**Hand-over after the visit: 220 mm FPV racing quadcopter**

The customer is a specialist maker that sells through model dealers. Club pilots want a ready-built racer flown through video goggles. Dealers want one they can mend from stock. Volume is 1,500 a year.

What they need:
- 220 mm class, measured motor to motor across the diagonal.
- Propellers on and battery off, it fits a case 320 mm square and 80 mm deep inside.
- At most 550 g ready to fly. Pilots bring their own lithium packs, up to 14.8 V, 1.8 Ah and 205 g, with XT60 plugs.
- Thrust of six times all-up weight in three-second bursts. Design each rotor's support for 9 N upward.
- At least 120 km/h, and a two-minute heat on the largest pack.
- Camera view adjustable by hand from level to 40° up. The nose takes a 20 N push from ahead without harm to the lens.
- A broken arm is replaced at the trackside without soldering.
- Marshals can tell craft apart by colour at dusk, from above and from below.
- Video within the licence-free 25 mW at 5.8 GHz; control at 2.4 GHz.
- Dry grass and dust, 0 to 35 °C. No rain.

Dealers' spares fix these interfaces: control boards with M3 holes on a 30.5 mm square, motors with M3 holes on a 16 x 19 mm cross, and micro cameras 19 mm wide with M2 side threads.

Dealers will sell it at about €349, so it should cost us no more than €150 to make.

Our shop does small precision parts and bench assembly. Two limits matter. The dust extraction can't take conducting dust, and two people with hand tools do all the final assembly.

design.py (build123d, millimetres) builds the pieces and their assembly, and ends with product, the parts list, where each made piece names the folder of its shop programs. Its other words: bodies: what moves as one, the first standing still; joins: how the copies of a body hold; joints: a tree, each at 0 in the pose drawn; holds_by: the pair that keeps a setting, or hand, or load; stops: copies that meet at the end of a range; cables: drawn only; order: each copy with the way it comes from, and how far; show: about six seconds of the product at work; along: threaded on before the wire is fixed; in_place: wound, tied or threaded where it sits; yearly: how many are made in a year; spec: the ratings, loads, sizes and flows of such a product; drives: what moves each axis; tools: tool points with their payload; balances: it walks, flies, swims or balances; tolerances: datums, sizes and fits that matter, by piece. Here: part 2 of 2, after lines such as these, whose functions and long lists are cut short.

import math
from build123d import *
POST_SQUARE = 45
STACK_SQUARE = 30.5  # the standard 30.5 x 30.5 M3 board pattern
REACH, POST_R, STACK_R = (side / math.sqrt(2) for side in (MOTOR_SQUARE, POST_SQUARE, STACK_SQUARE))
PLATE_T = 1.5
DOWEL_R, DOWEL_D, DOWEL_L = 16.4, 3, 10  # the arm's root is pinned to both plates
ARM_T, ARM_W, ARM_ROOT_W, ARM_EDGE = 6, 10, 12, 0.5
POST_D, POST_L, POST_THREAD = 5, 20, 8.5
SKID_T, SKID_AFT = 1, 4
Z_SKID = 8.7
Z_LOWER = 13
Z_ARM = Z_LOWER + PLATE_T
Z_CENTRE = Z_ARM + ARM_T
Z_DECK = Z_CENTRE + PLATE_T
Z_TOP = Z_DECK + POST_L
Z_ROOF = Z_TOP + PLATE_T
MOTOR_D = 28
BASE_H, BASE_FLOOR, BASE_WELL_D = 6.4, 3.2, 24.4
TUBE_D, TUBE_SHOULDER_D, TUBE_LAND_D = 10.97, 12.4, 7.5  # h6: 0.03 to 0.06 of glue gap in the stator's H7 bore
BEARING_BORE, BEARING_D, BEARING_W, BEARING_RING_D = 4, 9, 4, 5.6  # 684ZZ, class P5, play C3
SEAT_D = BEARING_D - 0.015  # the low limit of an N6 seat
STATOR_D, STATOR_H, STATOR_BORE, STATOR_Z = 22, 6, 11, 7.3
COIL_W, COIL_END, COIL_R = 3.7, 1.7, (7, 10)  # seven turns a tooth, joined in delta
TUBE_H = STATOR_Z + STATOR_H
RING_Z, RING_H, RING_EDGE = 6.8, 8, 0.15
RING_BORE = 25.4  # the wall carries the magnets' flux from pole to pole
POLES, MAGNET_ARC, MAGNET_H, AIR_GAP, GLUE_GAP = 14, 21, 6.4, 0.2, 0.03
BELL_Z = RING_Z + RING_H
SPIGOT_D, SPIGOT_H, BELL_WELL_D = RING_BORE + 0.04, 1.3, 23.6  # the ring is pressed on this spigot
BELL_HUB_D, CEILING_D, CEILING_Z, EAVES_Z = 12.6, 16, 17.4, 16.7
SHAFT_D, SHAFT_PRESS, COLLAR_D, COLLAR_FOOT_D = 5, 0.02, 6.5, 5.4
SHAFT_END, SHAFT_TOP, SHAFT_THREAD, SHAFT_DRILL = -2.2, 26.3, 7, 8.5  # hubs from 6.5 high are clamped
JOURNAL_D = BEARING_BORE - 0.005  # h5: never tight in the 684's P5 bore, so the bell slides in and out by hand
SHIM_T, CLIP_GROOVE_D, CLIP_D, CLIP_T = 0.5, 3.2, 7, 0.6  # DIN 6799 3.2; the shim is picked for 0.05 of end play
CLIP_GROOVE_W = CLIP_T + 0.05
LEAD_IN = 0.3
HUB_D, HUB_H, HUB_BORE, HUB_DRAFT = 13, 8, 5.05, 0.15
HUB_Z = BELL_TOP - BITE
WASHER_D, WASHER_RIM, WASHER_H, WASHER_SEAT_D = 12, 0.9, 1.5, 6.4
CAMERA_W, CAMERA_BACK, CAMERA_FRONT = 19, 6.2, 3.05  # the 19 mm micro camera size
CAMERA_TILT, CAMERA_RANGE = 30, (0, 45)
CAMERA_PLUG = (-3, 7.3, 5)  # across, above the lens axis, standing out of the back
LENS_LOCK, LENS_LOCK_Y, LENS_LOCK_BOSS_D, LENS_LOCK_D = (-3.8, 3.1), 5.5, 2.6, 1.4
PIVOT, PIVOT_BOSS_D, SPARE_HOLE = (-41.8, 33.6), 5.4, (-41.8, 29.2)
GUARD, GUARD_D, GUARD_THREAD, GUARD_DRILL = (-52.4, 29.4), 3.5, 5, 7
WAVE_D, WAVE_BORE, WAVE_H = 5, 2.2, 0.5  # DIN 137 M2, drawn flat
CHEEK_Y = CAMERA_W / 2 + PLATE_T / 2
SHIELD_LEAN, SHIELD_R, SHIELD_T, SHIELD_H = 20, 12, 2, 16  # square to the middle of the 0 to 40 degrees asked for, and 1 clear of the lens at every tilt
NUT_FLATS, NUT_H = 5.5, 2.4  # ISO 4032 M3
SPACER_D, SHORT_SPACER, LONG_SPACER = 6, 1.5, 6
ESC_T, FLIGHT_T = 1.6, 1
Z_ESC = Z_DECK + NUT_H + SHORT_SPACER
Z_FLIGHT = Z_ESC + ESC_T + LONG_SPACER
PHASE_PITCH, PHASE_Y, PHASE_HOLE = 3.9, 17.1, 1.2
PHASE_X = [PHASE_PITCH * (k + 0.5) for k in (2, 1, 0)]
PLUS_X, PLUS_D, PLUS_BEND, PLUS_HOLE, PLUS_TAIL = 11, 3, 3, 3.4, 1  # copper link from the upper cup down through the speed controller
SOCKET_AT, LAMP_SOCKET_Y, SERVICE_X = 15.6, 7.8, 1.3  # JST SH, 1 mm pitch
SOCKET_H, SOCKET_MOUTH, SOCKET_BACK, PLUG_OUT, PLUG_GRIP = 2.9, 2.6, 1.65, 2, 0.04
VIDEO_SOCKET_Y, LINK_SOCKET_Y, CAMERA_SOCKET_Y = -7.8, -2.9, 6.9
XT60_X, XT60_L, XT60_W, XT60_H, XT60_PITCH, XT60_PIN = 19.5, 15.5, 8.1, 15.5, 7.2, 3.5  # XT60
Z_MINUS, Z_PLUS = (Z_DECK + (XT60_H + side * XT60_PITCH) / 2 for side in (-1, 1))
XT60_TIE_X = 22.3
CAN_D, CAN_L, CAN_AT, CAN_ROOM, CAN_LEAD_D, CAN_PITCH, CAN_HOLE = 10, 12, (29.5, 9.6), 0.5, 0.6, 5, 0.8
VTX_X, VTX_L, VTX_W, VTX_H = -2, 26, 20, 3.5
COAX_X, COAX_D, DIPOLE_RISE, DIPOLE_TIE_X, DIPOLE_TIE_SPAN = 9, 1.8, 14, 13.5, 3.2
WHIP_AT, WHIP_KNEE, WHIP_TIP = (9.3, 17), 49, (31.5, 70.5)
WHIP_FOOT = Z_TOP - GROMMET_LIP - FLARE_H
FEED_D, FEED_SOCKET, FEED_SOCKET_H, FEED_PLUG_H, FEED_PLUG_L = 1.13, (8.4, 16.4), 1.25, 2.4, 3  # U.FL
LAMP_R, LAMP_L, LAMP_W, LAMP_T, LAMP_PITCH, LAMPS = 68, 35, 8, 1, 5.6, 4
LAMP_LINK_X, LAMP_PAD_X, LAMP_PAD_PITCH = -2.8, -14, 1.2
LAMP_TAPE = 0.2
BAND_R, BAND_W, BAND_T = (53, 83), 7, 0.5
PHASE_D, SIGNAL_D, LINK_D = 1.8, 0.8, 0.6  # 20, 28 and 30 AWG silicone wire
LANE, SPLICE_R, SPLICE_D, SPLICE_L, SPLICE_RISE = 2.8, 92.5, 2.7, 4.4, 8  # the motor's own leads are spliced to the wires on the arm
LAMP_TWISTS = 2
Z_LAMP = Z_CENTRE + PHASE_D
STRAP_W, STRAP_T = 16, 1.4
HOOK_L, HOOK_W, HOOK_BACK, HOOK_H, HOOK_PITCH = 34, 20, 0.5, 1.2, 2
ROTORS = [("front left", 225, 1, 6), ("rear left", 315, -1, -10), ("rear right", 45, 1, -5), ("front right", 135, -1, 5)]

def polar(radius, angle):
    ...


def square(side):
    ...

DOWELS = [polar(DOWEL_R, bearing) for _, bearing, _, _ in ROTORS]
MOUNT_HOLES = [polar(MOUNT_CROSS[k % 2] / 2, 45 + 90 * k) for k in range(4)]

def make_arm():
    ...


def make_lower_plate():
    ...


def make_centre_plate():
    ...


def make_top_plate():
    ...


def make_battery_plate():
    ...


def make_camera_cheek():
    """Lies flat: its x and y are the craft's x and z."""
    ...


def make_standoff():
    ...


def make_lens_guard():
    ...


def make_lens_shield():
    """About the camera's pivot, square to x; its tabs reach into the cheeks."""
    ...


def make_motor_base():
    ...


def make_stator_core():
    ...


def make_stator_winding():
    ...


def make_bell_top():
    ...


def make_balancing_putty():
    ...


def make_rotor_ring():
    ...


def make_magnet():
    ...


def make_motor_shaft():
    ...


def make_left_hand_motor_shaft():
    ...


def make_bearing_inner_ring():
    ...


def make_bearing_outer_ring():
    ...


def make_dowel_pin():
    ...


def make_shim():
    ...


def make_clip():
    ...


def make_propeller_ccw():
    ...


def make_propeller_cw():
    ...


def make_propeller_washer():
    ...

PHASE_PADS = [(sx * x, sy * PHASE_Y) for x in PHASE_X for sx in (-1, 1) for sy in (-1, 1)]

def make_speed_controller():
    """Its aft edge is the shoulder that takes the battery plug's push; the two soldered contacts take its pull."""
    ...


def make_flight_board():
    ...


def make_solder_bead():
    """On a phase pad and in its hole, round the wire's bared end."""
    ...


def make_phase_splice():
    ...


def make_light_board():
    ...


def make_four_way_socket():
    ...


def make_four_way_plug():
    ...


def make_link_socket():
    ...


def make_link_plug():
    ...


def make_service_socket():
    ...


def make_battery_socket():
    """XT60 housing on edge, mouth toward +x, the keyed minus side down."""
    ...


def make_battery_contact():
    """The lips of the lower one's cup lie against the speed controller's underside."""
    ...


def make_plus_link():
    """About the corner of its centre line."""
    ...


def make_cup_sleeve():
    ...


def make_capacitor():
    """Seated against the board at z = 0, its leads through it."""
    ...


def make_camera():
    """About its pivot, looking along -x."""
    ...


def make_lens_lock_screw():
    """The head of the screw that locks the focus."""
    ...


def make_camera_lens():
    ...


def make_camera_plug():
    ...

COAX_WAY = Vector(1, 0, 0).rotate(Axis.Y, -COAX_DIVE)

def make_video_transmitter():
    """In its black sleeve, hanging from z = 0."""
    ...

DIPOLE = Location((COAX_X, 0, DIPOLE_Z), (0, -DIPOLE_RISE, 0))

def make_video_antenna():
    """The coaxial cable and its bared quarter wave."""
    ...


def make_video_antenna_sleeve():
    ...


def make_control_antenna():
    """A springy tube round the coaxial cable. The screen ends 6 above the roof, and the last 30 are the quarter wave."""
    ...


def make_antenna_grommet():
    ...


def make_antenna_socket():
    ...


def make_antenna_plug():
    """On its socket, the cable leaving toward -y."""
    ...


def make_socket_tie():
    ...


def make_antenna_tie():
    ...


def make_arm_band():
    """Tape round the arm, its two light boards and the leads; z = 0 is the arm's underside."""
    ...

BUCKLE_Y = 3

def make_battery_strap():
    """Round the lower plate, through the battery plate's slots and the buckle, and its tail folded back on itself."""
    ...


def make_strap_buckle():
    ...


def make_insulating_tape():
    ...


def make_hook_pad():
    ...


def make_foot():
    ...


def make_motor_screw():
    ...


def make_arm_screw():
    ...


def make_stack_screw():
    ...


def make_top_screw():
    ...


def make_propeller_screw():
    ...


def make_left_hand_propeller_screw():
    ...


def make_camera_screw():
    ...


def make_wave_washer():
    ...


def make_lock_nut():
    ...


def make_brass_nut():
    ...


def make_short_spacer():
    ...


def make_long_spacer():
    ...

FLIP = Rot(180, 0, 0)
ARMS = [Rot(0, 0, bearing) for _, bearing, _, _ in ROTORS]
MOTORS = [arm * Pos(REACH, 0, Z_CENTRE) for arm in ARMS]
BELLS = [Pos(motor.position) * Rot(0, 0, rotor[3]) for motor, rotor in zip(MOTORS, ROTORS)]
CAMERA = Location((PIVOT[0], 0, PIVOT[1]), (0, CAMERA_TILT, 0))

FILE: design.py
SHIELD = Location((PIVOT[0], 0, PIVOT[1]), (0, SHIELD_LEAN, 0))
XT60 = Pos(XT60_X, 0, Z_DECK + XT60_H / 2)
CORNERS = [(round(math.copysign(1, x)), round(math.copysign(1, y))) for x, y in square(1)]


def socket_place(x, y, z, mouth, under=False):
    return Pos(x, y, z) * Rot(0, 0, mouth + 90) * Rot(0, 180 * under, 0)


LAMP_SOCKETS = [socket_place(sx * SOCKET_AT, sy * LAMP_SOCKET_Y, Z_FLIGHT, 90 - 90 * sx, True) for sx, sy in CORNERS]
CAMERA_SOCKET = socket_place(-SOCKET_AT, CAMERA_SOCKET_Y, Z_FLIGHT + FLIGHT_T, 180)
VIDEO_SOCKET = socket_place(SOCKET_AT, VIDEO_SOCKET_Y, Z_FLIGHT + FLIGHT_T, 0)
LINK_SOCKETS = [socket_place(-SOCKET_AT, LINK_SOCKET_Y, Z_ESC, 180, True), socket_place(-SOCKET_AT, LINK_SOCKET_Y, Z_FLIGHT + FLIGHT_T, 180)]
SERVICE_SOCKET = socket_place(SERVICE_X, -SOCKET_AT, Z_FLIGHT + FLIGHT_T, 270)
PLUG_END = SOCKET_AT + SOCKET_MOUTH + PLUG_OUT
FEED = Pos(*FEED_SOCKET, Z_FLIGHT + FLIGHT_T)
SPLICE = Location((SPLICE_R, 0, Z_CENTRE + SPLICE_D / 2 + 0.35), (0, 90 - SPLICE_RISE, 0))


def on_stack(z):
    return [Pos(x, y, z) for x, y in square(STACK_SQUARE)]


def on_posts(z):
    return [Pos(x, y, z) for x, y in square(POST_SQUARE)]


def on_cheeks(x, z):
    return [Location((x, side * (CAMERA_W / 2 + PLATE_T), z), (-90 * side, 0, 0)) for side in (-1, 1)]


if __name__ == "__main__":
    arm, cheek, standoff, light_board, arm_band = make_arm(), make_camera_cheek(), make_standoff(), make_light_board(), make_arm_band()
    base, core, winding, outer_ring, inner_ring = make_motor_base(), make_stator_core(), make_stator_winding(), make_bearing_outer_ring(), make_bearing_inner_ring()
    bell, ring, magnet, shaft, shim, clip = make_bell_top(), make_rotor_ring(), make_magnet(), make_motor_shaft(), make_shim(), make_clip()
    ccw, cw, washer, propeller_screw = make_propeller_ccw(), make_propeller_cw(), make_propeller_washer(), make_propeller_screw()
    motor_screw, arm_screw, stack_screw, top_screw, camera_screw = make_motor_screw(), make_arm_screw(), make_stack_screw(), make_top_screw(), make_camera_screw()
    brass_nut, short_spacer, long_spacer, lock_nut, foot = make_brass_nut(), make_short_spacer(), make_long_spacer(), make_lock_nut(), make_foot()
    socket, plug, link_socket, link_plug, contact = make_four_way_socket(), make_four_way_plug(), make_link_socket(), make_link_plug(), make_battery_contact()
    wave_washer, lamp_tape, dowel, putty = make_wave_washer(), make_insulating_tape(), make_dowel_pin(), make_balancing_putty()
    left_shaft, left_screw, bead, splice = make_left_hand_motor_shaft(), make_left_hand_propeller_screw(), make_solder_bead(), make_phase_splice()
    assembly = Compound(children=[
        Pos(0, 0, Z_CENTRE) * make_centre_plate(),  # Centre plate-1
        Pos(0, 0, Z_LOWER) * make_lower_plate(),  # Lower plate-1
        Pos(0, 0, Z_TOP) * make_top_plate(),  # Top plate-1
        *[place * Pos(0, 0, Z_ARM) * arm for place in ARMS],  # Arm
        *[Pos(x, y, Z_DECK + LEAD_IN - DOWEL_L) * dowel for x, y in DOWELS],  # Dowel pin
        *[place * standoff for place in on_posts(Z_DECK)],  # Standoff
        *[place * FLIP * arm_screw for place in on_posts(Z_LOWER)],  # Arm screw with thread lock
        *[place * top_screw for place in on_posts(Z_ROOF)],  # Top screw with thread lock
        *[place * base for place in MOTORS],  # Motor base
        *[place * core for place in MOTORS],  # Stator core
        *[place * winding for place in MOTORS],  # Stator winding
        *[place * Pos(0, 0, z) * outer_ring for place in MOTORS for z in (0, TUBE_H - BEARING_W)],  # Bearing outer ring
        *[place * Pos(0, 0, z) * inner_ring for place in MOTORS for z in (0, TUBE_H - BEARING_W)],  # Bearing inner ring
        *[place * Pos(x, y, -ARM_T) * FLIP * motor_screw for place in MOTORS for x, y in MOUNT_HOLES],  # Motor screw with thread lock
        *[place * shaft for place in BELLS[0::2]],  # Motor shaft
        *[place * left_shaft for place in BELLS[1::2]],  # Left-hand motor shaft
        *[place * bell for place in BELLS],  # Bell top
        *[place * ring for place in BELLS],  # Rotor ring
        *[place * Rot(0, 0, 360 * k / POLES) * magnet for place in BELLS for k in range(POLES)],  # Magnet
        *[place * putty for place in BELLS],  # Balancing putty
        *[place * Pos(0, 0, -SHIM_T) * shim for place in BELLS],  # Shim
        *[place * Pos(0, 0, -SHIM_T - CLIP_GROOVE_W) * clip for place in BELLS],  # Shaft clip
        *[place * Pos(0, 0, HUB_Z) * ccw for place in BELLS[0::2]],  # Propeller CCW
        *[place * Pos(0, 0, HUB_Z) * cw for place in BELLS[1::2]],  # Propeller CW
        *[place * Pos(0, 0, HUB_Z + HUB_H) * washer for place in BELLS],  # Propeller washer
        *[place * Pos(0, 0, HUB_Z + HUB_H + WASHER_H) * propeller_screw for place in BELLS[0::2]],  # Propeller screw with nylon patch
        *[place * Pos(0, 0, HUB_Z + HUB_H + WASHER_H) * left_screw for place in BELLS[1::2]],  # Left-hand propeller screw
        *[place * FLIP * stack_screw for place in on_stack(Z_CENTRE)],  # Stack screw
        *[place * brass_nut for place in on_stack(Z_DECK)],  # Brass nut
        *[place * short_spacer for place in on_stack(Z_DECK + NUT_H) + on_stack(Z_FLIGHT + FLIGHT_T)],  # Short spacer
        *[place * long_spacer for place in on_stack(Z_ESC + ESC_T)],  # Long spacer
        *[place * lock_nut for place in on_stack(Z_FLIGHT + FLIGHT_T + SHORT_SPACER)],  # Lock nut
        Pos(0, 0, Z_ESC) * make_speed_controller(),  # Speed controller-1
        Pos(0, 0, Z_FLIGHT) * make_flight_board(),  # Flight board-1
        *[place * socket for place in (*LAMP_SOCKETS, CAMERA_SOCKET, VIDEO_SOCKET)],  # Four-way socket
        *[place * plug for place in (*LAMP_SOCKETS, CAMERA_SOCKET, VIDEO_SOCKET)],  # Four-way plug
        *[place * link_socket for place in LINK_SOCKETS],  # Link socket
        *[place * link_plug for place in LINK_SOCKETS],  # Link plug
        SERVICE_SOCKET * make_service_socket(),  # Service socket-1
        XT60 * make_battery_socket(),  # Battery socket-1
        *[Pos(XT60_X, 0, z) * contact for z in (Z_PLUS, Z_MINUS)],  # Battery contact
        Pos(PLUS_X, 0, Z_PLUS) * make_plus_link(),  # Plus link-1
        Location((XT60_X, 0, Z_PLUS), (0, -90, 0)) * make_cup_sleeve(),  # Cup sleeve-1
        Pos(XT60_TIE_X, 0, Z_CENTRE) * make_socket_tie(),  # Socket tie-1
        Pos(*CAN_AT, Z_ESC) * make_capacitor(),  # Capacitor-1
        *[Pos(x, y, Z_ESC + ESC_T) * bead for x, y in PHASE_PADS],  # Solder bead
        *[place * Pos(0, k * LANE, 0) * SPLICE * splice for place in ARMS for k in (-1, 0, 1)],  # Phase splice
        *[place * Pos(LAMP_R, 0, Z_LAMP) * light_board for place in ARMS],  # Light board
        *[place * Pos(LAMP_R, 0, Z_ARM - LAMP_TAPE) * FLIP * light_board for place in ARMS],  # Light board
        *[place * Pos(LAMP_R, 0, Z_ARM) * lamp_tape for place in ARMS],  # Insulating tape
        *[place * Pos(r, 0, Z_ARM) * arm_band for place in ARMS for r in BAND_R],  # Arm band
        *[Location((0, side * CHEEK_Y + PLATE_T / 2, 0), (90, 0, 0)) * cheek for side in (-1, 1)],  # Camera cheek
        Location((GUARD[0], CAMERA_W / 2, GUARD[1]), (90, 0, 0)) * make_lens_guard(),  # Lens guard-1
        SHIELD * make_lens_shield(),  # Lens shield-1
        *[place * wave_washer for place in on_cheeks(*PIVOT) + on_cheeks(*GUARD)],  # Wave washer
        *[place * Pos(0, 0, WAVE_H) * camera_screw for place in on_cheeks(*PIVOT) + on_cheeks(*GUARD)],  # Camera screw
        CAMERA * make_camera(),  # Camera-1
        CAMERA * make_camera_lens(),  # Camera lens-1
        CAMERA * Location((LENS_LOCK[0], -LENS_LOCK_Y, LENS_LOCK[1]), (90, 0, 0)) * make_lens_lock_screw(),  # Lens lock screw-1
        CAMERA * make_camera_plug(),  # Camera plug-1
        Pos(VTX_X, 0, Z_TOP) * make_video_transmitter(),  # Video transmitter-1
        Pos(0, 0, 0) * make_video_antenna(),  # Video antenna-1
        DIPOLE * make_video_antenna_sleeve(),  # Video antenna sleeve-1
        Pos(DIPOLE_TIE_X, 0, Z_TOP) * make_antenna_tie(),  # Antenna tie-1
        Pos(*WHIP_AT, WHIP_FOOT) * make_control_antenna(),  # Control antenna-1
        Pos(*WHIP_AT, Z_TOP) * make_antenna_grommet(),  # Antenna grommet-1
        FEED * make_antenna_socket(),  # Antenna socket-1
        FEED * make_antenna_plug(),  # Antenna plug-1
        Pos(0, 0, Z_LOWER) * make_hook_pad(),  # Hook pad-1
        Pos(SKID_AFT, 0, Z_SKID) * make_battery_plate(),  # Battery plate-1
        *[Pos(SKID_AFT, 0, 0) * place * foot for place in on_posts(Z_SKID)],  # Foot
        Pos(0, 0, 0) * make_battery_strap(),  # Battery strap-1
        Pos(0, BUCKLE_Y, Z_SKID - STRAP_T) * make_strap_buckle(),  # Strap buckle-1
    ])


# ---------------------------------------------------------------- wiring

def run(corners, radius):
    """Points and headings along a lead that is bent to that radius at each corner."""
    corners = [Vector(c) for c in corners]
    ways = [(b - a).normalized() for a, b in zip(corners, corners[1:])]
    points = [(corners[0], ways[0])]
    for corner, into, out in zip(corners[1:], ways, ways[1:]):
        tangent = radius * math.tan(math.radians(into.get_angle(out)) / 2)
        centre = corner + (out - into).normalized() * math.hypot(radius, tangent)
        middle = [(centre + (corner - centre).normalized() * radius, into + out)] if tangent > radius / 2 else []
        points += [(corner - into * tangent, into), *middle, (corner + out * tangent, out)]
    end = (corners[-1], ways[-1])
    kept = [p for p, q in zip(points[1:], points) if (p[0] - q[0]).length > 0.3 and (p[0] - end[0]).length > 0.3]
    return [points[0], *kept, end]


def cable(d, colour, points, first="frame"):
    through = [[first if k == 0 else "frame", [round(v, 2) for v in at], [round(v, 3) for v in way.normalized()]] for k, (at, way) in enumerate(points)]
    return {"d": d, "finish": f"{colour} rubber", "through": through}


def on_arm(corner, r, aside, z):
    """r along the arm in that corner, aside toward the craft's long axis."""
    return corner[0] * (r + aside) / math.sqrt(2), corner[1] * (r - aside) / math.sqrt(2), z


def phase_wire(corner, k):
    """From its pad over the transistors, round the standoff, under the light board and through its splice into the motor."""
    (sx, sy), pitch, level, lying = corner, PHASE_D + 0.1, Z_ESC + ESC_T + 2.15, Z_CENTRE + PHASE_D / 2
    aside, inboard, lane = 4.6 + k * pitch, 11.2 - k * pitch, (k - 1) * LANE
    foot, knee = ((SPLICE * Pos(0, 0, s)).position for s in ((lying - SPLICE.position.Z) / math.sin(math.radians(SPLICE_RISE)), 6))
    return cable(PHASE_D, "black", run([
        (sx * PHASE_X[k], sy * PHASE_Y, level - 0.3), (sx * PHASE_X[k], sy * inboard, level),
        (sx * (inboard + aside * math.sqrt(2)), sy * inboard, level), on_arm(corner, POST_R + 1, aside, level - 1.1),
        on_arm(corner, BAND_R[0] - 6, lane, lying), on_arm(corner, foot.X, lane, lying), on_arm(corner, knee.X, lane, knee.Z),
        on_arm(corner, REACH - 8.3, (k - 1) * pitch, Z_CENTRE + STATOR_Z - COIL_END - 0.5)], 3.05 * PHASE_D))


def ease(t):
    t = min(max(t, 0), 1)
    return t ** 2 * (3 - 2 * t)


def lamp_lead(corner, k, colour):
    """One of four wires: side by side at the plug and the pads, twisted between them."""
    sx, sy = corner
    z, pad = Z_FLIGHT - SOCKET_H / 2, Z_LAMP + LAMP_T + SIGNAL_D / 2
    middle = FilletPolyline((sx * PLUG_END, sy * LAMP_SOCKET_Y, z), (sx * (PLUG_END + 4.6), sy * LAMP_SOCKET_Y, z), on_arm(corner, POST_R + 1.5, 3.9, z - 1.6),
                            on_arm(corner, BAND_R[0] - 6, 0, pad + 0.5), on_arm(corner, BAND_R[0] + 1.5, 0, pad), radius=4.5)

    def at(s):
        way = middle % (s / middle.length)
        side = way.cross(Vector(0, 0, 1)).normalized()
        gathered, turn = ease(min((s - 2) / 7, (middle.length - s) / 7)), 2 * math.pi * LAMP_TWISTS * ease((s - 3) / (middle.length - 4))
        flat, bunched = k - 1.5, (-0.62, 0.62j, -0.62j, 0.62)[k]
        aside = (flat + (bunched - flat) * gathered) * complex(math.cos(turn), math.sin(turn))
        return middle @ (s / middle.length) + side * aside.real + side.cross(way) * aside.imag

    stops = [middle.length * n / 24 for n in range(25)]
    return cable(SIGNAL_D, colour, [(at(s), at(min(s + 0.2, middle.length)) - at(max(s - 0.2, 0))) for s in stops])


def lamp_link(arm, k):
    x, top, low = LAMP_R + LAMP_LINK_X + k * LAMP_PAD_PITCH, Z_LAMP + LAMP_T + LINK_D / 2, Z_ARM - LAMP_TAPE - LAMP_T - LINK_D / 2
    pad, flank = 1 - LAMP_W / 2, -ARM_W / 2 - 0.7
    return cable(LINK_D, "black", run([(arm * Pos(x, y, z)).position for y, z in ((pad, top), (flank, top + 0.2), (flank, low - 0.2), (pad, low))], 3.1 * LINK_D))


def link_wire(k, colour):
    y, low, high, fore = LINK_SOCKET_Y + 3.5 - k, Z_ESC - SOCKET_H / 2, Z_FLIGHT + FLIGHT_T + SOCKET_H / 2, -PLUG_END - 3
    return cable(SIGNAL_D, colour, run([(-PLUG_END, y, low), (fore, y + 0.9, low), (fore, y + 0.9, high), (-PLUG_END, y, high)], 3.2 * SIGNAL_D))


def camera_wire(k, colour):
    (across, up, out), y, z = CAMERA_PLUG, CAMERA_SOCKET_Y + k - 1.5, Z_FLIGHT + FLIGHT_T + SOCKET_H / 2
    start, clear = ((CAMERA * Pos(CAMERA_BACK + out + more, across + k - 1.5, up - 0.4)).position for more in (0, 2.7))
    x = -PLUG_END - 6.2 - k
    slack = [(x, clear.Y + 2, Z_DECK + 2.5), (x, y, Z_DECK + 2.5), (x, y, z + k - 1.5)]
    return cable(SIGNAL_D, colour, run([start, clear, *slack, (-PLUG_END, y, z)], 3.1 * SIGNAL_D), "camera")


def video_wire(k, colour):
    y, low, high, aft = VIDEO_SOCKET_Y + k - 1.5, Z_FLIGHT + FLIGHT_T + SOCKET_H / 2, Z_TOP - 1.2, PLUG_END + 6.5
    return cable(SIGNAL_D, colour, run([(VTX_X + VTX_L / 2, y, high), (aft, y, high + 0.7), (aft, y, low), (PLUG_END, y, low)], 3.1 * SIGNAL_D))


def antenna_feed():
    """A slack loop over the flight board, so that the roof lifts far enough to unplug it."""
    (x, y), low, high = FEED_SOCKET, Z_FLIGHT + FLIGHT_T + FEED_PLUG_H - FEED_D / 2 - 0.1, WHIP_FOOT - 3.7
    fore, inboard = WHIP_AT[0] - 12, y - FEED_PLUG_L - 3.8
    return cable(FEED_D, "black", run([(*WHIP_AT, WHIP_FOOT), (*WHIP_AT, high), (fore, WHIP_AT[1], high), (fore, inboard, high - 0.4),
                                       (x, inboard, low), (x, y - FEED_PLUG_L, low)], 3.1 * FEED_D))


# ---------------------------------------------------------------- product

def copies(name, *numbers):
    return [f"{name}-{n}" for n in numbers]


def of_rotor(name, k, each=1):
    """The copies of that piece which belong to rotor k."""
    return copies(name, *range(k * each + 1, (k + 1) * each + 1))


def four(name):
    return copies(name, 1, 2, 3, 4)


def handed(anticlockwise, clockwise):
    """The copies of a pair of pieces, in the rotors' order."""
    return [f"{name}-{n}" for n in (1, 2) for name in (anticlockwise, clockwise)]


def put(names, way, travel=15):
    return {"put": [names] if isinstance(names, str) else names, "from": list(way), "travel": travel}


def heading(place, way):
    return [round(v, 4) for v in (place * Pos(*way)).position - place.position]


def female(d, pitch, start, end):
    return {"male": False, "d": d, "pitch": pitch, "from": list(start), "to": list(end)}


UP, DOWN, FORE, AFT, LEFT, RIGHT = (0, 0, 1), (0, 0, -1), (-1, 0, 0), (1, 0, 0), (0, -1, 0), (0, 1, 0)
PROPELLERS = handed("Propeller CCW", "Propeller CW")
SHAFTS = handed("Motor shaft", "Left-hand motor shaft")
PROPELLER_SCREWS = handed("Propeller screw with nylon patch", "Left-hand propeller screw")
CAMERA_PARTS = ["Camera-1", "Camera lens-1", "Lens lock screw-1", "Camera plug-1"]
BEADS, SPLICES = (copies(name, *range(1, len(PHASE_PADS) + 1)) for name in ("Solder bead", "Phase splice"))
ROTOR_NAMES = [f"{name} rotor" for name, _, _, _ in ROTORS]


def motor_steps(k):
    n, (lower, upper) = k + 1, zip(of_rotor("Bearing outer ring", k, 2), of_rotor("Bearing inner ring", k, 2))
    return [
        {"group": f"bell {n}", "steps": [{"put": [f"Bell top-{n}"]}, put(SHAFTS[k], DOWN, 16), put(f"Rotor ring-{n}", DOWN, 20),
                                         put(of_rotor("Magnet", k, POLES), DOWN, 18),
                                         {"put": [f"Balancing putty-{n}"], "in_place": "poured"}]},  # on the balancing machine
        {"group": f"motor {n}", "steps": [{"put": [f"Motor base-{n}"]}, put(list(lower), DOWN, 8), put(list(upper), UP, 8),
                                          put([f"Stator core-{n}", f"Stator winding-{n}"], UP, 12), put(f"@bell {n}", UP, 22),
                                          put(f"Shim-{n}", DOWN, 5), put(f"Shaft clip-{n}", heading(BELLS[k], FORE), 22)]},
        put(f"@motor {n}", UP, 10), put(of_rotor("Motor screw with thread lock", k, 4), DOWN, 14)]


def made(folder, material, finish, **more):
    return {"folder": folder, "material": material, "finish": finish, **more}


def held(face, *fits):
    """Tolerances of a turned piece: its datum face, then a point on each fit with its band."""
    return {"general": "ISO 2768-fH", "datums": [list(face), list(fits[0][0])], "features": [{"at": list(at), "size": band} for at, band in fits]}


def bought(name, material, finish, grams, **more):
    return {"bought": name, "material": material, "finish": finish, "grams": grams, **more}


CARBON = ("phenolic laminate", "#26262a plastic")
BLACK_ANODISED = "#1e1e20 anodised aluminium"
STATOR = "wound stator 2206 for a brushless outrunner motor, 12 teeth, 2300 KV, 16.8 V, 18 A"
CAMERA_UNIT = "FPV micro camera 19 mm with voltage overlay, 5 V 0.5 W"
XT60_UNIT = "XT60 battery socket, keyed, 60 A"
DIPOLE_UNIT = "sleeve dipole antenna 5.8 GHz with coaxial plug"
STRAP_UNIT = "hook-and-loop battery strap 16 x 220 with buckle"
TURNS = 360 * 6

product = {
    "name": "FPV racing quadcopter 220",
    "yearly": 1500,
    "pieces": {
        "Centre plate": made("centre_plate", *CARBON),
        "Lower plate": made("lower_plate", *CARBON),
        "Top plate": made("top_plate", *CARBON),
        "Battery plate": made("battery_plate", *CARBON),
        "Arm": made("arm", *CARBON),
        "Camera cheek": made("camera_cheek", *CARBON),
        "Standoff": made("standoff", "aluminium 6061-T6", "#b0142c anodised aluminium",
                         threads=[female(3, 0.5, (0, 0, 0), (0, 0, POST_THREAD)), female(3, 0.5, (0, 0, POST_L), (0, 0, POST_L - POST_THREAD))]),
        "Lens guard": made("lens_guard", "aluminium 6061-T6", BLACK_ANODISED,
                           threads=[female(2, 0.4, (0, 0, 0), (0, 0, GUARD_THREAD)), female(2, 0.4, (0, 0, CAMERA_W), (0, 0, CAMERA_W - GUARD_THREAD))]),
        "Lens shield": made("lens_shield", "PC", "#dce6ea plastic"),  # clear sheet, shown pale
        "Motor base": made("motor_base", "aluminium 6061-T6", BLACK_ANODISED,
                           threads=[female(3, 0.5, (x, y, 0), (x, y, BASE_FLOOR)) for x, y in MOUNT_HOLES]),
        "Bell top": made("bell_top", "aluminium 7075-T6", "#c81e32 anodised aluminium"),
        "Rotor ring": made("rotor_ring", "mild steel S235", "blackened steel"),
        # The clockwise rotors have left-hand threads, so that on all four a propeller's drag tightens its screw
        "Motor shaft": made("motor_shaft", "stainless steel 420", "stainless steel",
                            threads=[female(3, 0.5, (0, 0, SHAFT_TOP), (0, 0, SHAFT_TOP - SHAFT_THREAD))]),
        "Left-hand motor shaft": made("left_hand_motor_shaft", "stainless steel 420", "stainless steel",
                                      threads=[{**female(3, 0.5, (0, 0, SHAFT_TOP), (0, 0, SHAFT_TOP - SHAFT_THREAD)), "left": True}]),
        "Propeller CCW": made("propeller_ccw", "PC", "#ee2c24 plastic"),
        "Propeller CW": made("propeller_cw", "PC", "#ee2c24 plastic"),
        "Propeller washer": made("propeller_washer", "aluminium 6061-T6", BLACK_ANODISED),
        "Speed controller": made("speed_controller", "FR4", "black plastic"),
        "Flight board": made("flight_board", "FR4", "black plastic"),
        "Light board": made("light_board", "FR4", "white plastic"),
        "Plus link": made("plus_link", "copper", "tin"),
        "Stator core": bought(STATOR, "electrical steel", "#3c5a46 paint", 8.4),
        "Stator winding": bought(STATOR, "copper", "copper", 4.4),
        "Magnet": bought("arc magnet N52SH, 4.4 x 6.4 x 1.47 +0/-0.03, nickel plated", "neodymium", "nickel", 0.31),
        "Balancing putty": bought("two-part epoxy resin putty for balancing", "epoxy resin", "#3c78c8 plastic", 0.01),
        "Bearing outer ring": {"bought": "BEARING 684"},
        "Bearing inner ring": {"bought": "BEARING 684"},
        "Shim": bought("brass shim washer 4 x 5.6 x 0.5", "brass", "brass", 0.05),
        "Shaft clip": {"bought": "DIN6799 3.2"},
        "Motor screw with thread lock": {"bought": "ISO7380 M3x10", "finish": "blackened steel"},
        "Arm screw with thread lock": {"bought": "ISO7380 M3x16", "finish": "blackened steel"},
        "Top screw with thread lock": {"bought": "ISO7380 M3x8", "finish": "blackened steel"},
        "Dowel pin": {"bought": "ISO2338 3x10"},
        "Stack screw": {"bought": "ISO7380 M3x20", "finish": "blackened steel"},
        # At 0.3 N m it sinks the bell's crests into the hub with 500 N; a fifth of that still holds five times the peak torque on their flanks
        "Propeller screw with nylon patch": {"bought": "ISO4762 M3x8", "finish": "blackened steel"},
        "Left-hand propeller screw": bought("socket cap screw M3 x 8 left-hand, 12.9, with nylon patch", "steel", "blackened steel", 0.8,
                                            threads=[{"male": True, "d": 3, "pitch": 0.5, "from": [0, 0, 0], "to": [0, 0, -8], "left": True}]),
        "Camera screw": {"bought": "ISO7045 M2x6", "finish": "blackened steel"},
        "Wave washer": {"bought": "DIN137 M2", "finish": "blackened steel"},
        "Lock nut": {"bought": "ISO10511 M3"},
        "Brass nut": {"bought": "ISO4032 M3", "material": "brass", "finish": "brass"},  # set with thread lock
        "Short spacer": bought("round spacer M3 x 1.5, bore 3.2, outside 6, nylon", "pa6", "black plastic", 0.04),
        "Long spacer": bought("round spacer M3 x 6, bore 3.2, outside 6, nylon", "pa6", "black plastic", 0.14),
        "Four-way socket": bought("JST SH socket SM04B-SRSS-TB, keyed, 1 A", "pa6", "#ece6d6 plastic", 0.1),
        "Four-way plug": bought("JST SH plug SHR-04V-S, keyed, 1 A", "pa6", "#ece6d6 plastic", 0.06),
        "Link socket": bought("JST SH socket SM08B-SRSS-TB, keyed, 1 A", "pa6", "#ece6d6 plastic", 0.17),
        "Link plug": bought("JST SH plug SHR-08V-S, keyed, 1 A", "pa6", "#ece6d6 plastic", 0.1),
        "Service socket": bought("JST SH socket SM10B-SRSS-TB, keyed, 1 A", "pa6", "#ece6d6 plastic", 0.2),
        "Battery socket": bought(XT60_UNIT, "pa6", "#46464a plastic", 1.3),
        "Battery contact": bought(XT60_UNIT, "brass", "gold", 1.1),
        "Cup sleeve": bought("adhesive-lined heat-shrink sleeve 4.8, 5 long", "pvc", "red plastic", 0.03, flexible=True),
        "Capacitor": bought("polymer aluminium capacitor 470 uF 35 V, 10 x 12, 18 milliohm", "aluminium", "black plastic", 1.4),
        "Solder bead": bought("lead-free solder SAC305", "tin", "tin", 0.08),
        "Phase splice": bought("solder splice in clear shrink sleeve, for 20 AWG", "tin", "tin", 0.08),
        "Camera": bought(CAMERA_UNIT, "ABS", "black plastic", 4.8,
                         threads=[female(2, 0.4, (0, side * CAMERA_W / 2, 0), (0, side * (CAMERA_W / 2 - 4.5), 0)) for side in (-1, 1)]),
        "Camera lens": bought(CAMERA_UNIT, "glass", "#1c2440 plastic", 0.1),
        "Lens lock screw": bought(CAMERA_UNIT, "steel", "nickel", 0.008),
        "Camera plug": bought(CAMERA_UNIT, "pa6", "#d8cdb8 plastic", 0.15),
        "Video transmitter": bought("video transmitter module 5.8 GHz, adjustable output set to 15 mW, 5 V 1 W, in shrink sleeve", "FR4", "black plastic", 3),
        "Video antenna": bought(DIPOLE_UNIT, "copper", "#e8d8cc plastic", 0.4),
        "Video antenna sleeve": bought(DIPOLE_UNIT, "pvc", "#303236 plastic", 0.7),
        "Control antenna": bought("whip antenna 2.4 GHz, 1.13 coaxial cable with its last 30 bared, in a nylon tube", "pa6", "#303236 plastic", 0.3),
        "Antenna grommet": bought("nitrile rubber grommet for a 3 mm hole, 1.5 mm panel", "rubber", "black rubber", 0.03),
        "Antenna socket": bought("U.FL coaxial socket, 50 ohm", "brass", "gold", 0.02),
        "Antenna plug": bought("U.FL coaxial plug, 50 ohm, crimped on the antenna's cable", "brass", "gold", 0.04),
        "Socket tie": bought("nylon tie 3.6 wide, 180 N, drawn round the battery socket", "pa6", "black plastic", 0.4, flexible=True),
        "Antenna tie": bought("miniature nylon tie 2.5 wide, 80 N, drawn round the antenna", "pa6", "black plastic", 0.1, flexible=True),
        "Arm band": bought("self-adhesive fabric tape, 7 wide", "fabric", "#333036 plastic", 0.15),

        "Insulating tape": bought("double-sided polyester tape, 8 wide, 0.2 thick", "PET", "black plastic", 0.07),
        "Hook pad": bought("self-adhesive hook tape 34 x 20", "fabric", "black plastic", 0.4),
        "Foot": bought("self-adhesive rubber pad 9 x 3", "rubber", "black rubber", 0.2),
        "Battery strap": bought(STRAP_UNIT, "fabric", "black fabric", 2.5),
        "Strap buckle": bought(STRAP_UNIT, "pa6", "black plastic", 0.6),
    },
    "bodies": {
        "frame": ["Centre plate-1"],
        "camera": [*CAMERA_PARTS, "Camera screw-1", "Camera screw-2"],
        **{name: [PROPELLERS[k], SHAFTS[k], PROPELLER_SCREWS[k], *of_rotor("Magnet", k, POLES), *of_rotor("Bearing inner ring", k, 2),
                  *(f"{piece}-{k + 1}" for piece in ("Bell top", "Rotor ring", "Balancing putty", "Shim", "Shaft clip", "Propeller washer"))]
           for k, name in enumerate(ROTOR_NAMES)},
    },
    "joins": [
        *([f"Dowel pin-{n}", f"Arm-{n}", "press"] for n in range(1, 5)),
        *([f"Stator core-{n}", f"Motor base-{n}", "glue"] for n in range(1, 5)),
        *([ring, f"Motor base-{k + 1}", "press"] for k in range(4) for ring in of_rotor("Bearing outer ring", k, 2)),
        # The shaft is a slip fit in the inner rings; its collar and its shim and clip keep it between them
        *([piece, f"Bell top-{k + 1}", "press"] for k in range(4) for piece in (SHAFTS[k], f"Rotor ring-{k + 1}")),
        *([f"Balancing putty-{n}", f"Bell top-{n}", "glue"] for n in range(1, 5)),
        *([magnet, f"Rotor ring-{k + 1}", "glue"] for k in range(4) for magnet in of_rotor("Magnet", k, POLES)),
        *([f"Shaft clip-{k + 1}", SHAFTS[k], "snap"] for k in range(4)),
        *([f"Four-way socket-{n}", "Flight board-1", "solder"] for n in range(1, 7)),
        # The signal plugs hold by their friction latches and pull out by hand
        *([f"Four-way plug-{n}", f"Four-way socket-{n}", "press"] for n in range(1, 7)),
        *([f"Link plug-{n}", f"Link socket-{n}", "press"] for n in (1, 2)),
        *([piece, "Speed controller-1", "solder"] for piece in ("Link socket-1", "Capacitor-1", "Battery contact-2", "Plus link-1", *BEADS)),
        ["Plus link-1", "Battery contact-1", "solder"], ["Cup sleeve-1", "Battery contact-1", "glue"],
        *([piece, "Flight board-1", "solder"] for piece in ("Link socket-2", "Service socket-1", "Antenna socket-1")),
        ["Antenna plug-1", "Antenna socket-1", "press"], ["Antenna grommet-1", "Top plate-1", "snap"],
        ["Control antenna-1", "Antenna grommet-1", "glue"],  # a drop of cyanoacrylate
        *([tape, piece, "glue"] for k in range(4) for tape in of_rotor("Arm band", k, 2) for piece in (f"Arm-{k + 1}", f"Light board-{k + 1}", f"Light board-{k + 5}")),
        *([f"Insulating tape-{n}", piece, "glue"] for n in range(1, 5) for piece in (f"Arm-{n}", f"Light board-{n + 4}")),
        *([foot, "Battery plate-1", "glue"] for foot in four("Foot")),
        ["Hook pad-1", "Lower plate-1", "glue"],
        ["Video transmitter-1", "Top plate-1", "glue"],  # double-sided tape
        ["Video antenna-1", "Video transmitter-1", "press"],  # a snap-on coaxial plug
        ["Socket tie-1", "Battery socket-1", "tie"], ["Socket tie-1", "Centre plate-1", "tie"],
        ["Antenna tie-1", "Video antenna-1", "tie"], ["Antenna tie-1", "Top plate-1", "tie"],
        # The strap is threaded round the one plate and through the other, and closes on itself by hook and loop
        ["Battery strap-1", "Lower plate-1", "tie"], ["Battery strap-1", "Battery plate-1", "tie"],
    ],
    "joints": [
        *({"name": name, "type": "hinge", "on": "frame", "moves": name, "at": list(MOTORS[k].position), "axis": [0, 0, ROTORS[k][2]]}
          for k, name in enumerate(ROTOR_NAMES)),
        # Set by hand with the two pivot screws slackened; tightened, they flatten their wave washers and clamp the camera to the cheeks
        {"name": "camera tilt", "type": "hinge", "on": "frame", "moves": "camera", "at": [PIVOT[0], 0, PIVOT[1]], "axis": [0, 1, 0],
         "range": [angle - CAMERA_TILT for angle in CAMERA_RANGE], "holds_by": ["Camera cheek-1", "Camera-1"]},
    ],
    "stops": [{"joint": "camera tilt", "at": angle - CAMERA_TILT, "between": ["Camera-1", "Lens guard-1"]} for angle in CAMERA_RANGE],
    # 4.15 mN m per ampere: 18 A for the three minutes of a flight, 25 A at the peak. That turns the propeller at 22,300 rpm for 8.6 N
    # from a standstill, and at 25,000 rpm in fast flight. The controller brakes electrically; there is no holding brake.
    "drives": [{"joint": name, "by": [f"Stator core-{k + 1}", f"Rotor ring-{k + 1}"], "rated": 0.075, "peak": 0.1, "speed": 150000, "brake": False}
               for k, name in enumerate(ROTOR_NAMES)],
    "tools": [{"on": "Hook pad-1", "at": [0, 0, Z_LOWER - HOOK_BACK], "payload_kg": 0.205}],  # the heaviest pack, 4S 1.8 Ah
    "balances": True,
    # The pack (3S or 4S lithium polymer, 11.1 to 14.8 V) is the pilot's and is not fitted. Pulling its plug stops everything.
    # As on all such racers there is no fuse and no switch; the controller stops a stalled motor.
    # The flight board keeps the motors dead until a switch on the pilot's radio frees them, and stops them when it is thrown back or the signal is lost.
    # VBAT 14.8 V: XT60 socket soldered on the speed controller, with its shunt, capacitors and surge diode.
    #   Hovering takes 6 A and a race about 30 A. By the shunt's reading the flight board holds the throttles to 100 A for five seconds,
    #   and after that to the plug's lasting 60 A.
    #   Each motor: one of its four bridges, three 20 AWG phase wires along the arm; position from the back voltage, no brake.
    #   Flight board: VBAT, ground, four throttle lines and the current signal on the eight-way link.
    # 9 V 80 mA, and from it 3.3 V 50 mA: regulators on the speed controller, for its gate drivers and processors.
    # 5 V 2 A, twice: two step-down converters on the flight board, each with its own current limit, so that no fault of the lights drops control.
    #   The first: camera (0.1 A) and video transmitter (0.2 A), a four-way lead each; the camera's also brings the pack voltage for its overlay.
    #   The second: lights (1.2 A in all at full white), a twisted four-way lead to each upper board, three link wires round the arm to the lower one.
    # 3.3 V 0.15 A: regulator on the first 5 V, for processor, gyro and receiver; the control antenna's coaxial cable plugs in beside the receiver.
    "cables": [
        antenna_feed(),
        *(phase_wire(corner, k) for corner in CORNERS for k in range(3)),
        *(link_wire(k, colour) for k, colour in enumerate(("red", "black", "white", "white", "white", "white", "yellow", "black"))),
        *(lamp_lead(corner, k, colour) for corner in CORNERS for k, colour in enumerate(("#58a0d8", "#20a078", "#e8c020", "#e8583c"))),
        *(lamp_link(arm, k) for arm in ARMS for k in (-1, 0, 1)),
        *(camera_wire(k, colour) for k, colour in enumerate(("red", "black", "yellow", "#7a48a8"))),
        *(video_wire(k, colour) for k, colour in enumerate(("#4870b8", "white", "yellow", "red"))),
    ],
    "order": [
        {"put": ["Centre plate-1"]}, put(four("Stack screw"), DOWN, 24), put(four("Brass nut"), UP, 20),
        *(step for n in range(1, 5) for step in ({"group": f"arm {n}", "steps": [{"put": [f"Arm-{n}"]}, put(f"Dowel pin-{n}", UP, 12)]}, put(f"@arm {n}", DOWN))),
        put("Lower plate-1", DOWN), put(four("Standoff"), UP), put(four("Arm screw with thread lock"), DOWN, 20),
        *(step for k in range(4) for step in motor_steps(k)),
        put(four("Short spacer"), UP, 20),
        {"group": "speed controller", "steps": [{"put": ["Speed controller-1"]}, put(["Link socket-1", "Capacitor-1"], DOWN), put("Link plug-1", FORE, 8)]},
        put("@speed controller", UP, 22),
        # The socket is tied down first and then soldered from above, so that its joints carry no strain
        put(["Battery socket-1", *copies("Battery contact", 1, 2)], AFT, 22), {"put": ["Socket tie-1"], "in_place": "tied"},
        put("Plus link-1", UP, 12), {"put": ["Cup sleeve-1"], "in_place": "threaded"},
        put(BEADS, UP, 5), put(SPLICES[1::3], UP, 5), put(SPLICES[0::3] + SPLICES[2::3], UP, 5), put(four("Long spacer"), UP, 18),
        put(four("Insulating tape"), DOWN), put(copies("Light board", 5, 6, 7, 8), DOWN),
        put(four("Light board"), UP), {"put": copies("Arm band", *range(1, 9)), "in_place": "wound"},
        {"group": "flight board", "steps": [
            {"put": ["Flight board-1"]}, put(four("Four-way socket"), DOWN),
            put([*copies("Four-way socket", 5, 6), "Link socket-2", "Service socket-1", "Antenna socket-1"], UP)]},
        put("@flight board", UP), put(copies("Short spacer", 5, 6, 7, 8), UP, 10), put(four("Lock nut"), UP, 10),
        put([*copies("Four-way plug", 1, 4, 5), "Link plug-2"], FORE, 10), put(copies("Four-way plug", 2, 3, 6), AFT, 18),
        {"group": "camera mount", "steps": [
            {"put": ["Camera cheek-1"]}, put("Lens guard-1", RIGHT), put("Wave washer-3", LEFT, 4), put("Camera screw-3", LEFT, 8),
            put(CAMERA_PARTS, RIGHT, 22), put("Wave washer-1", LEFT, 4), put("Camera screw-1", LEFT, 8),
            put("Lens shield-1", RIGHT), put("Camera cheek-2", RIGHT), put(copies("Wave washer", 2, 4), RIGHT, 4), put(copies("Camera screw", 2, 4), RIGHT, 8)]},
        {"put": ["@camera mount"], "path": [[0, 0, PLATE_T + 0.2], [-20, 0, 0]]},  # slid in from the front, astride the leads, and dropped into its slots
        {"group": "roof", "steps": [
            {"put": ["Top plate-1"]}, put("Video transmitter-1", DOWN), put(["Video antenna-1", "Video antenna sleeve-1"], [round(v, 4) for v in COAX_WAY], 8),
            {"put": ["Antenna tie-1"], "in_place": "tied"},
            {"group": "whip", "steps": [{"put": ["Control antenna-1"]}, {"put": ["Antenna grommet-1"], "along": "Control antenna-1"}]},
            put("@whip", UP, 5)]},
        put("Antenna plug-1", UP, 5), put("@roof", UP), put(four("Top screw with thread lock"), UP, 12),
        put("Hook pad-1", DOWN),
        {"put": ["Battery strap-1"], "in_place": "threaded"}, {"put": ["Strap buckle-1"], "along": "Battery strap-1"},
        {"put": ["Battery plate-1"], "along": "Battery strap-1"}, put(four("Foot"), DOWN, 5),
        put(PROPELLERS, UP, 12), put(four("Propeller washer"), UP), put(PROPELLER_SCREWS, UP, 12),
    ],
    "show": [
        {"light": True, "seconds": 0.5},
        {"move": {"camera tilt": -25}, "seconds": 0.8},
        {"move": {"camera tilt": 10}, "seconds": 0.8},
        {"move": {name: 360 for name in ROTOR_NAMES}, "seconds": 1.2},
        {"move": {name: 360 + TURNS for name in ROTOR_NAMES}, "seconds": 3, "steady": True},
    ],
    "tolerances": {
        **{name: held(((SHAFT_D + COLLAR_D) / 4, 0, CEILING_Z), ((JOURNAL_D / 2, 0, TUBE_H / 2), "h5"), (((SHAFT_D + SHAFT_PRESS) / 2, 0, CEILING_Z + 1), "h5"))
           for name in ("Motor shaft", "Left-hand motor shaft")},
        "Bell top": held(((MOTOR_D + RING_BORE) / 4, 0, BELL_Z), ((SHAFT_D / 2, 0, CEILING_Z + 1), "H6"), ((SPIGOT_D / 2, 0, BELL_Z - SPIGOT_H / 2), "h6")),
        "Rotor ring": held(((MOTOR_D + RING_BORE) / 4, 0, BELL_Z), ((RING_BORE / 2, 0, RING_Z + RING_H / 2), "H6")),
        "Motor base": held((*polar(BEARING_D * 0.6, 45), 0), *(((SEAT_D / 2, 0, z), "H6") for z in (BEARING_W / 2, TUBE_H - BEARING_W / 2)),
                           ((TUBE_D / 2, 0, STATOR_Z + STATOR_H / 2), "h6")),
    },
    "spec": {
        "grams": 271,
        "volts": 14.8,
        "loads": [{"on": name, "newtons": 9, "way": [0, 0, 1]} for name in SHAFTS],  # full thrust
    },
}
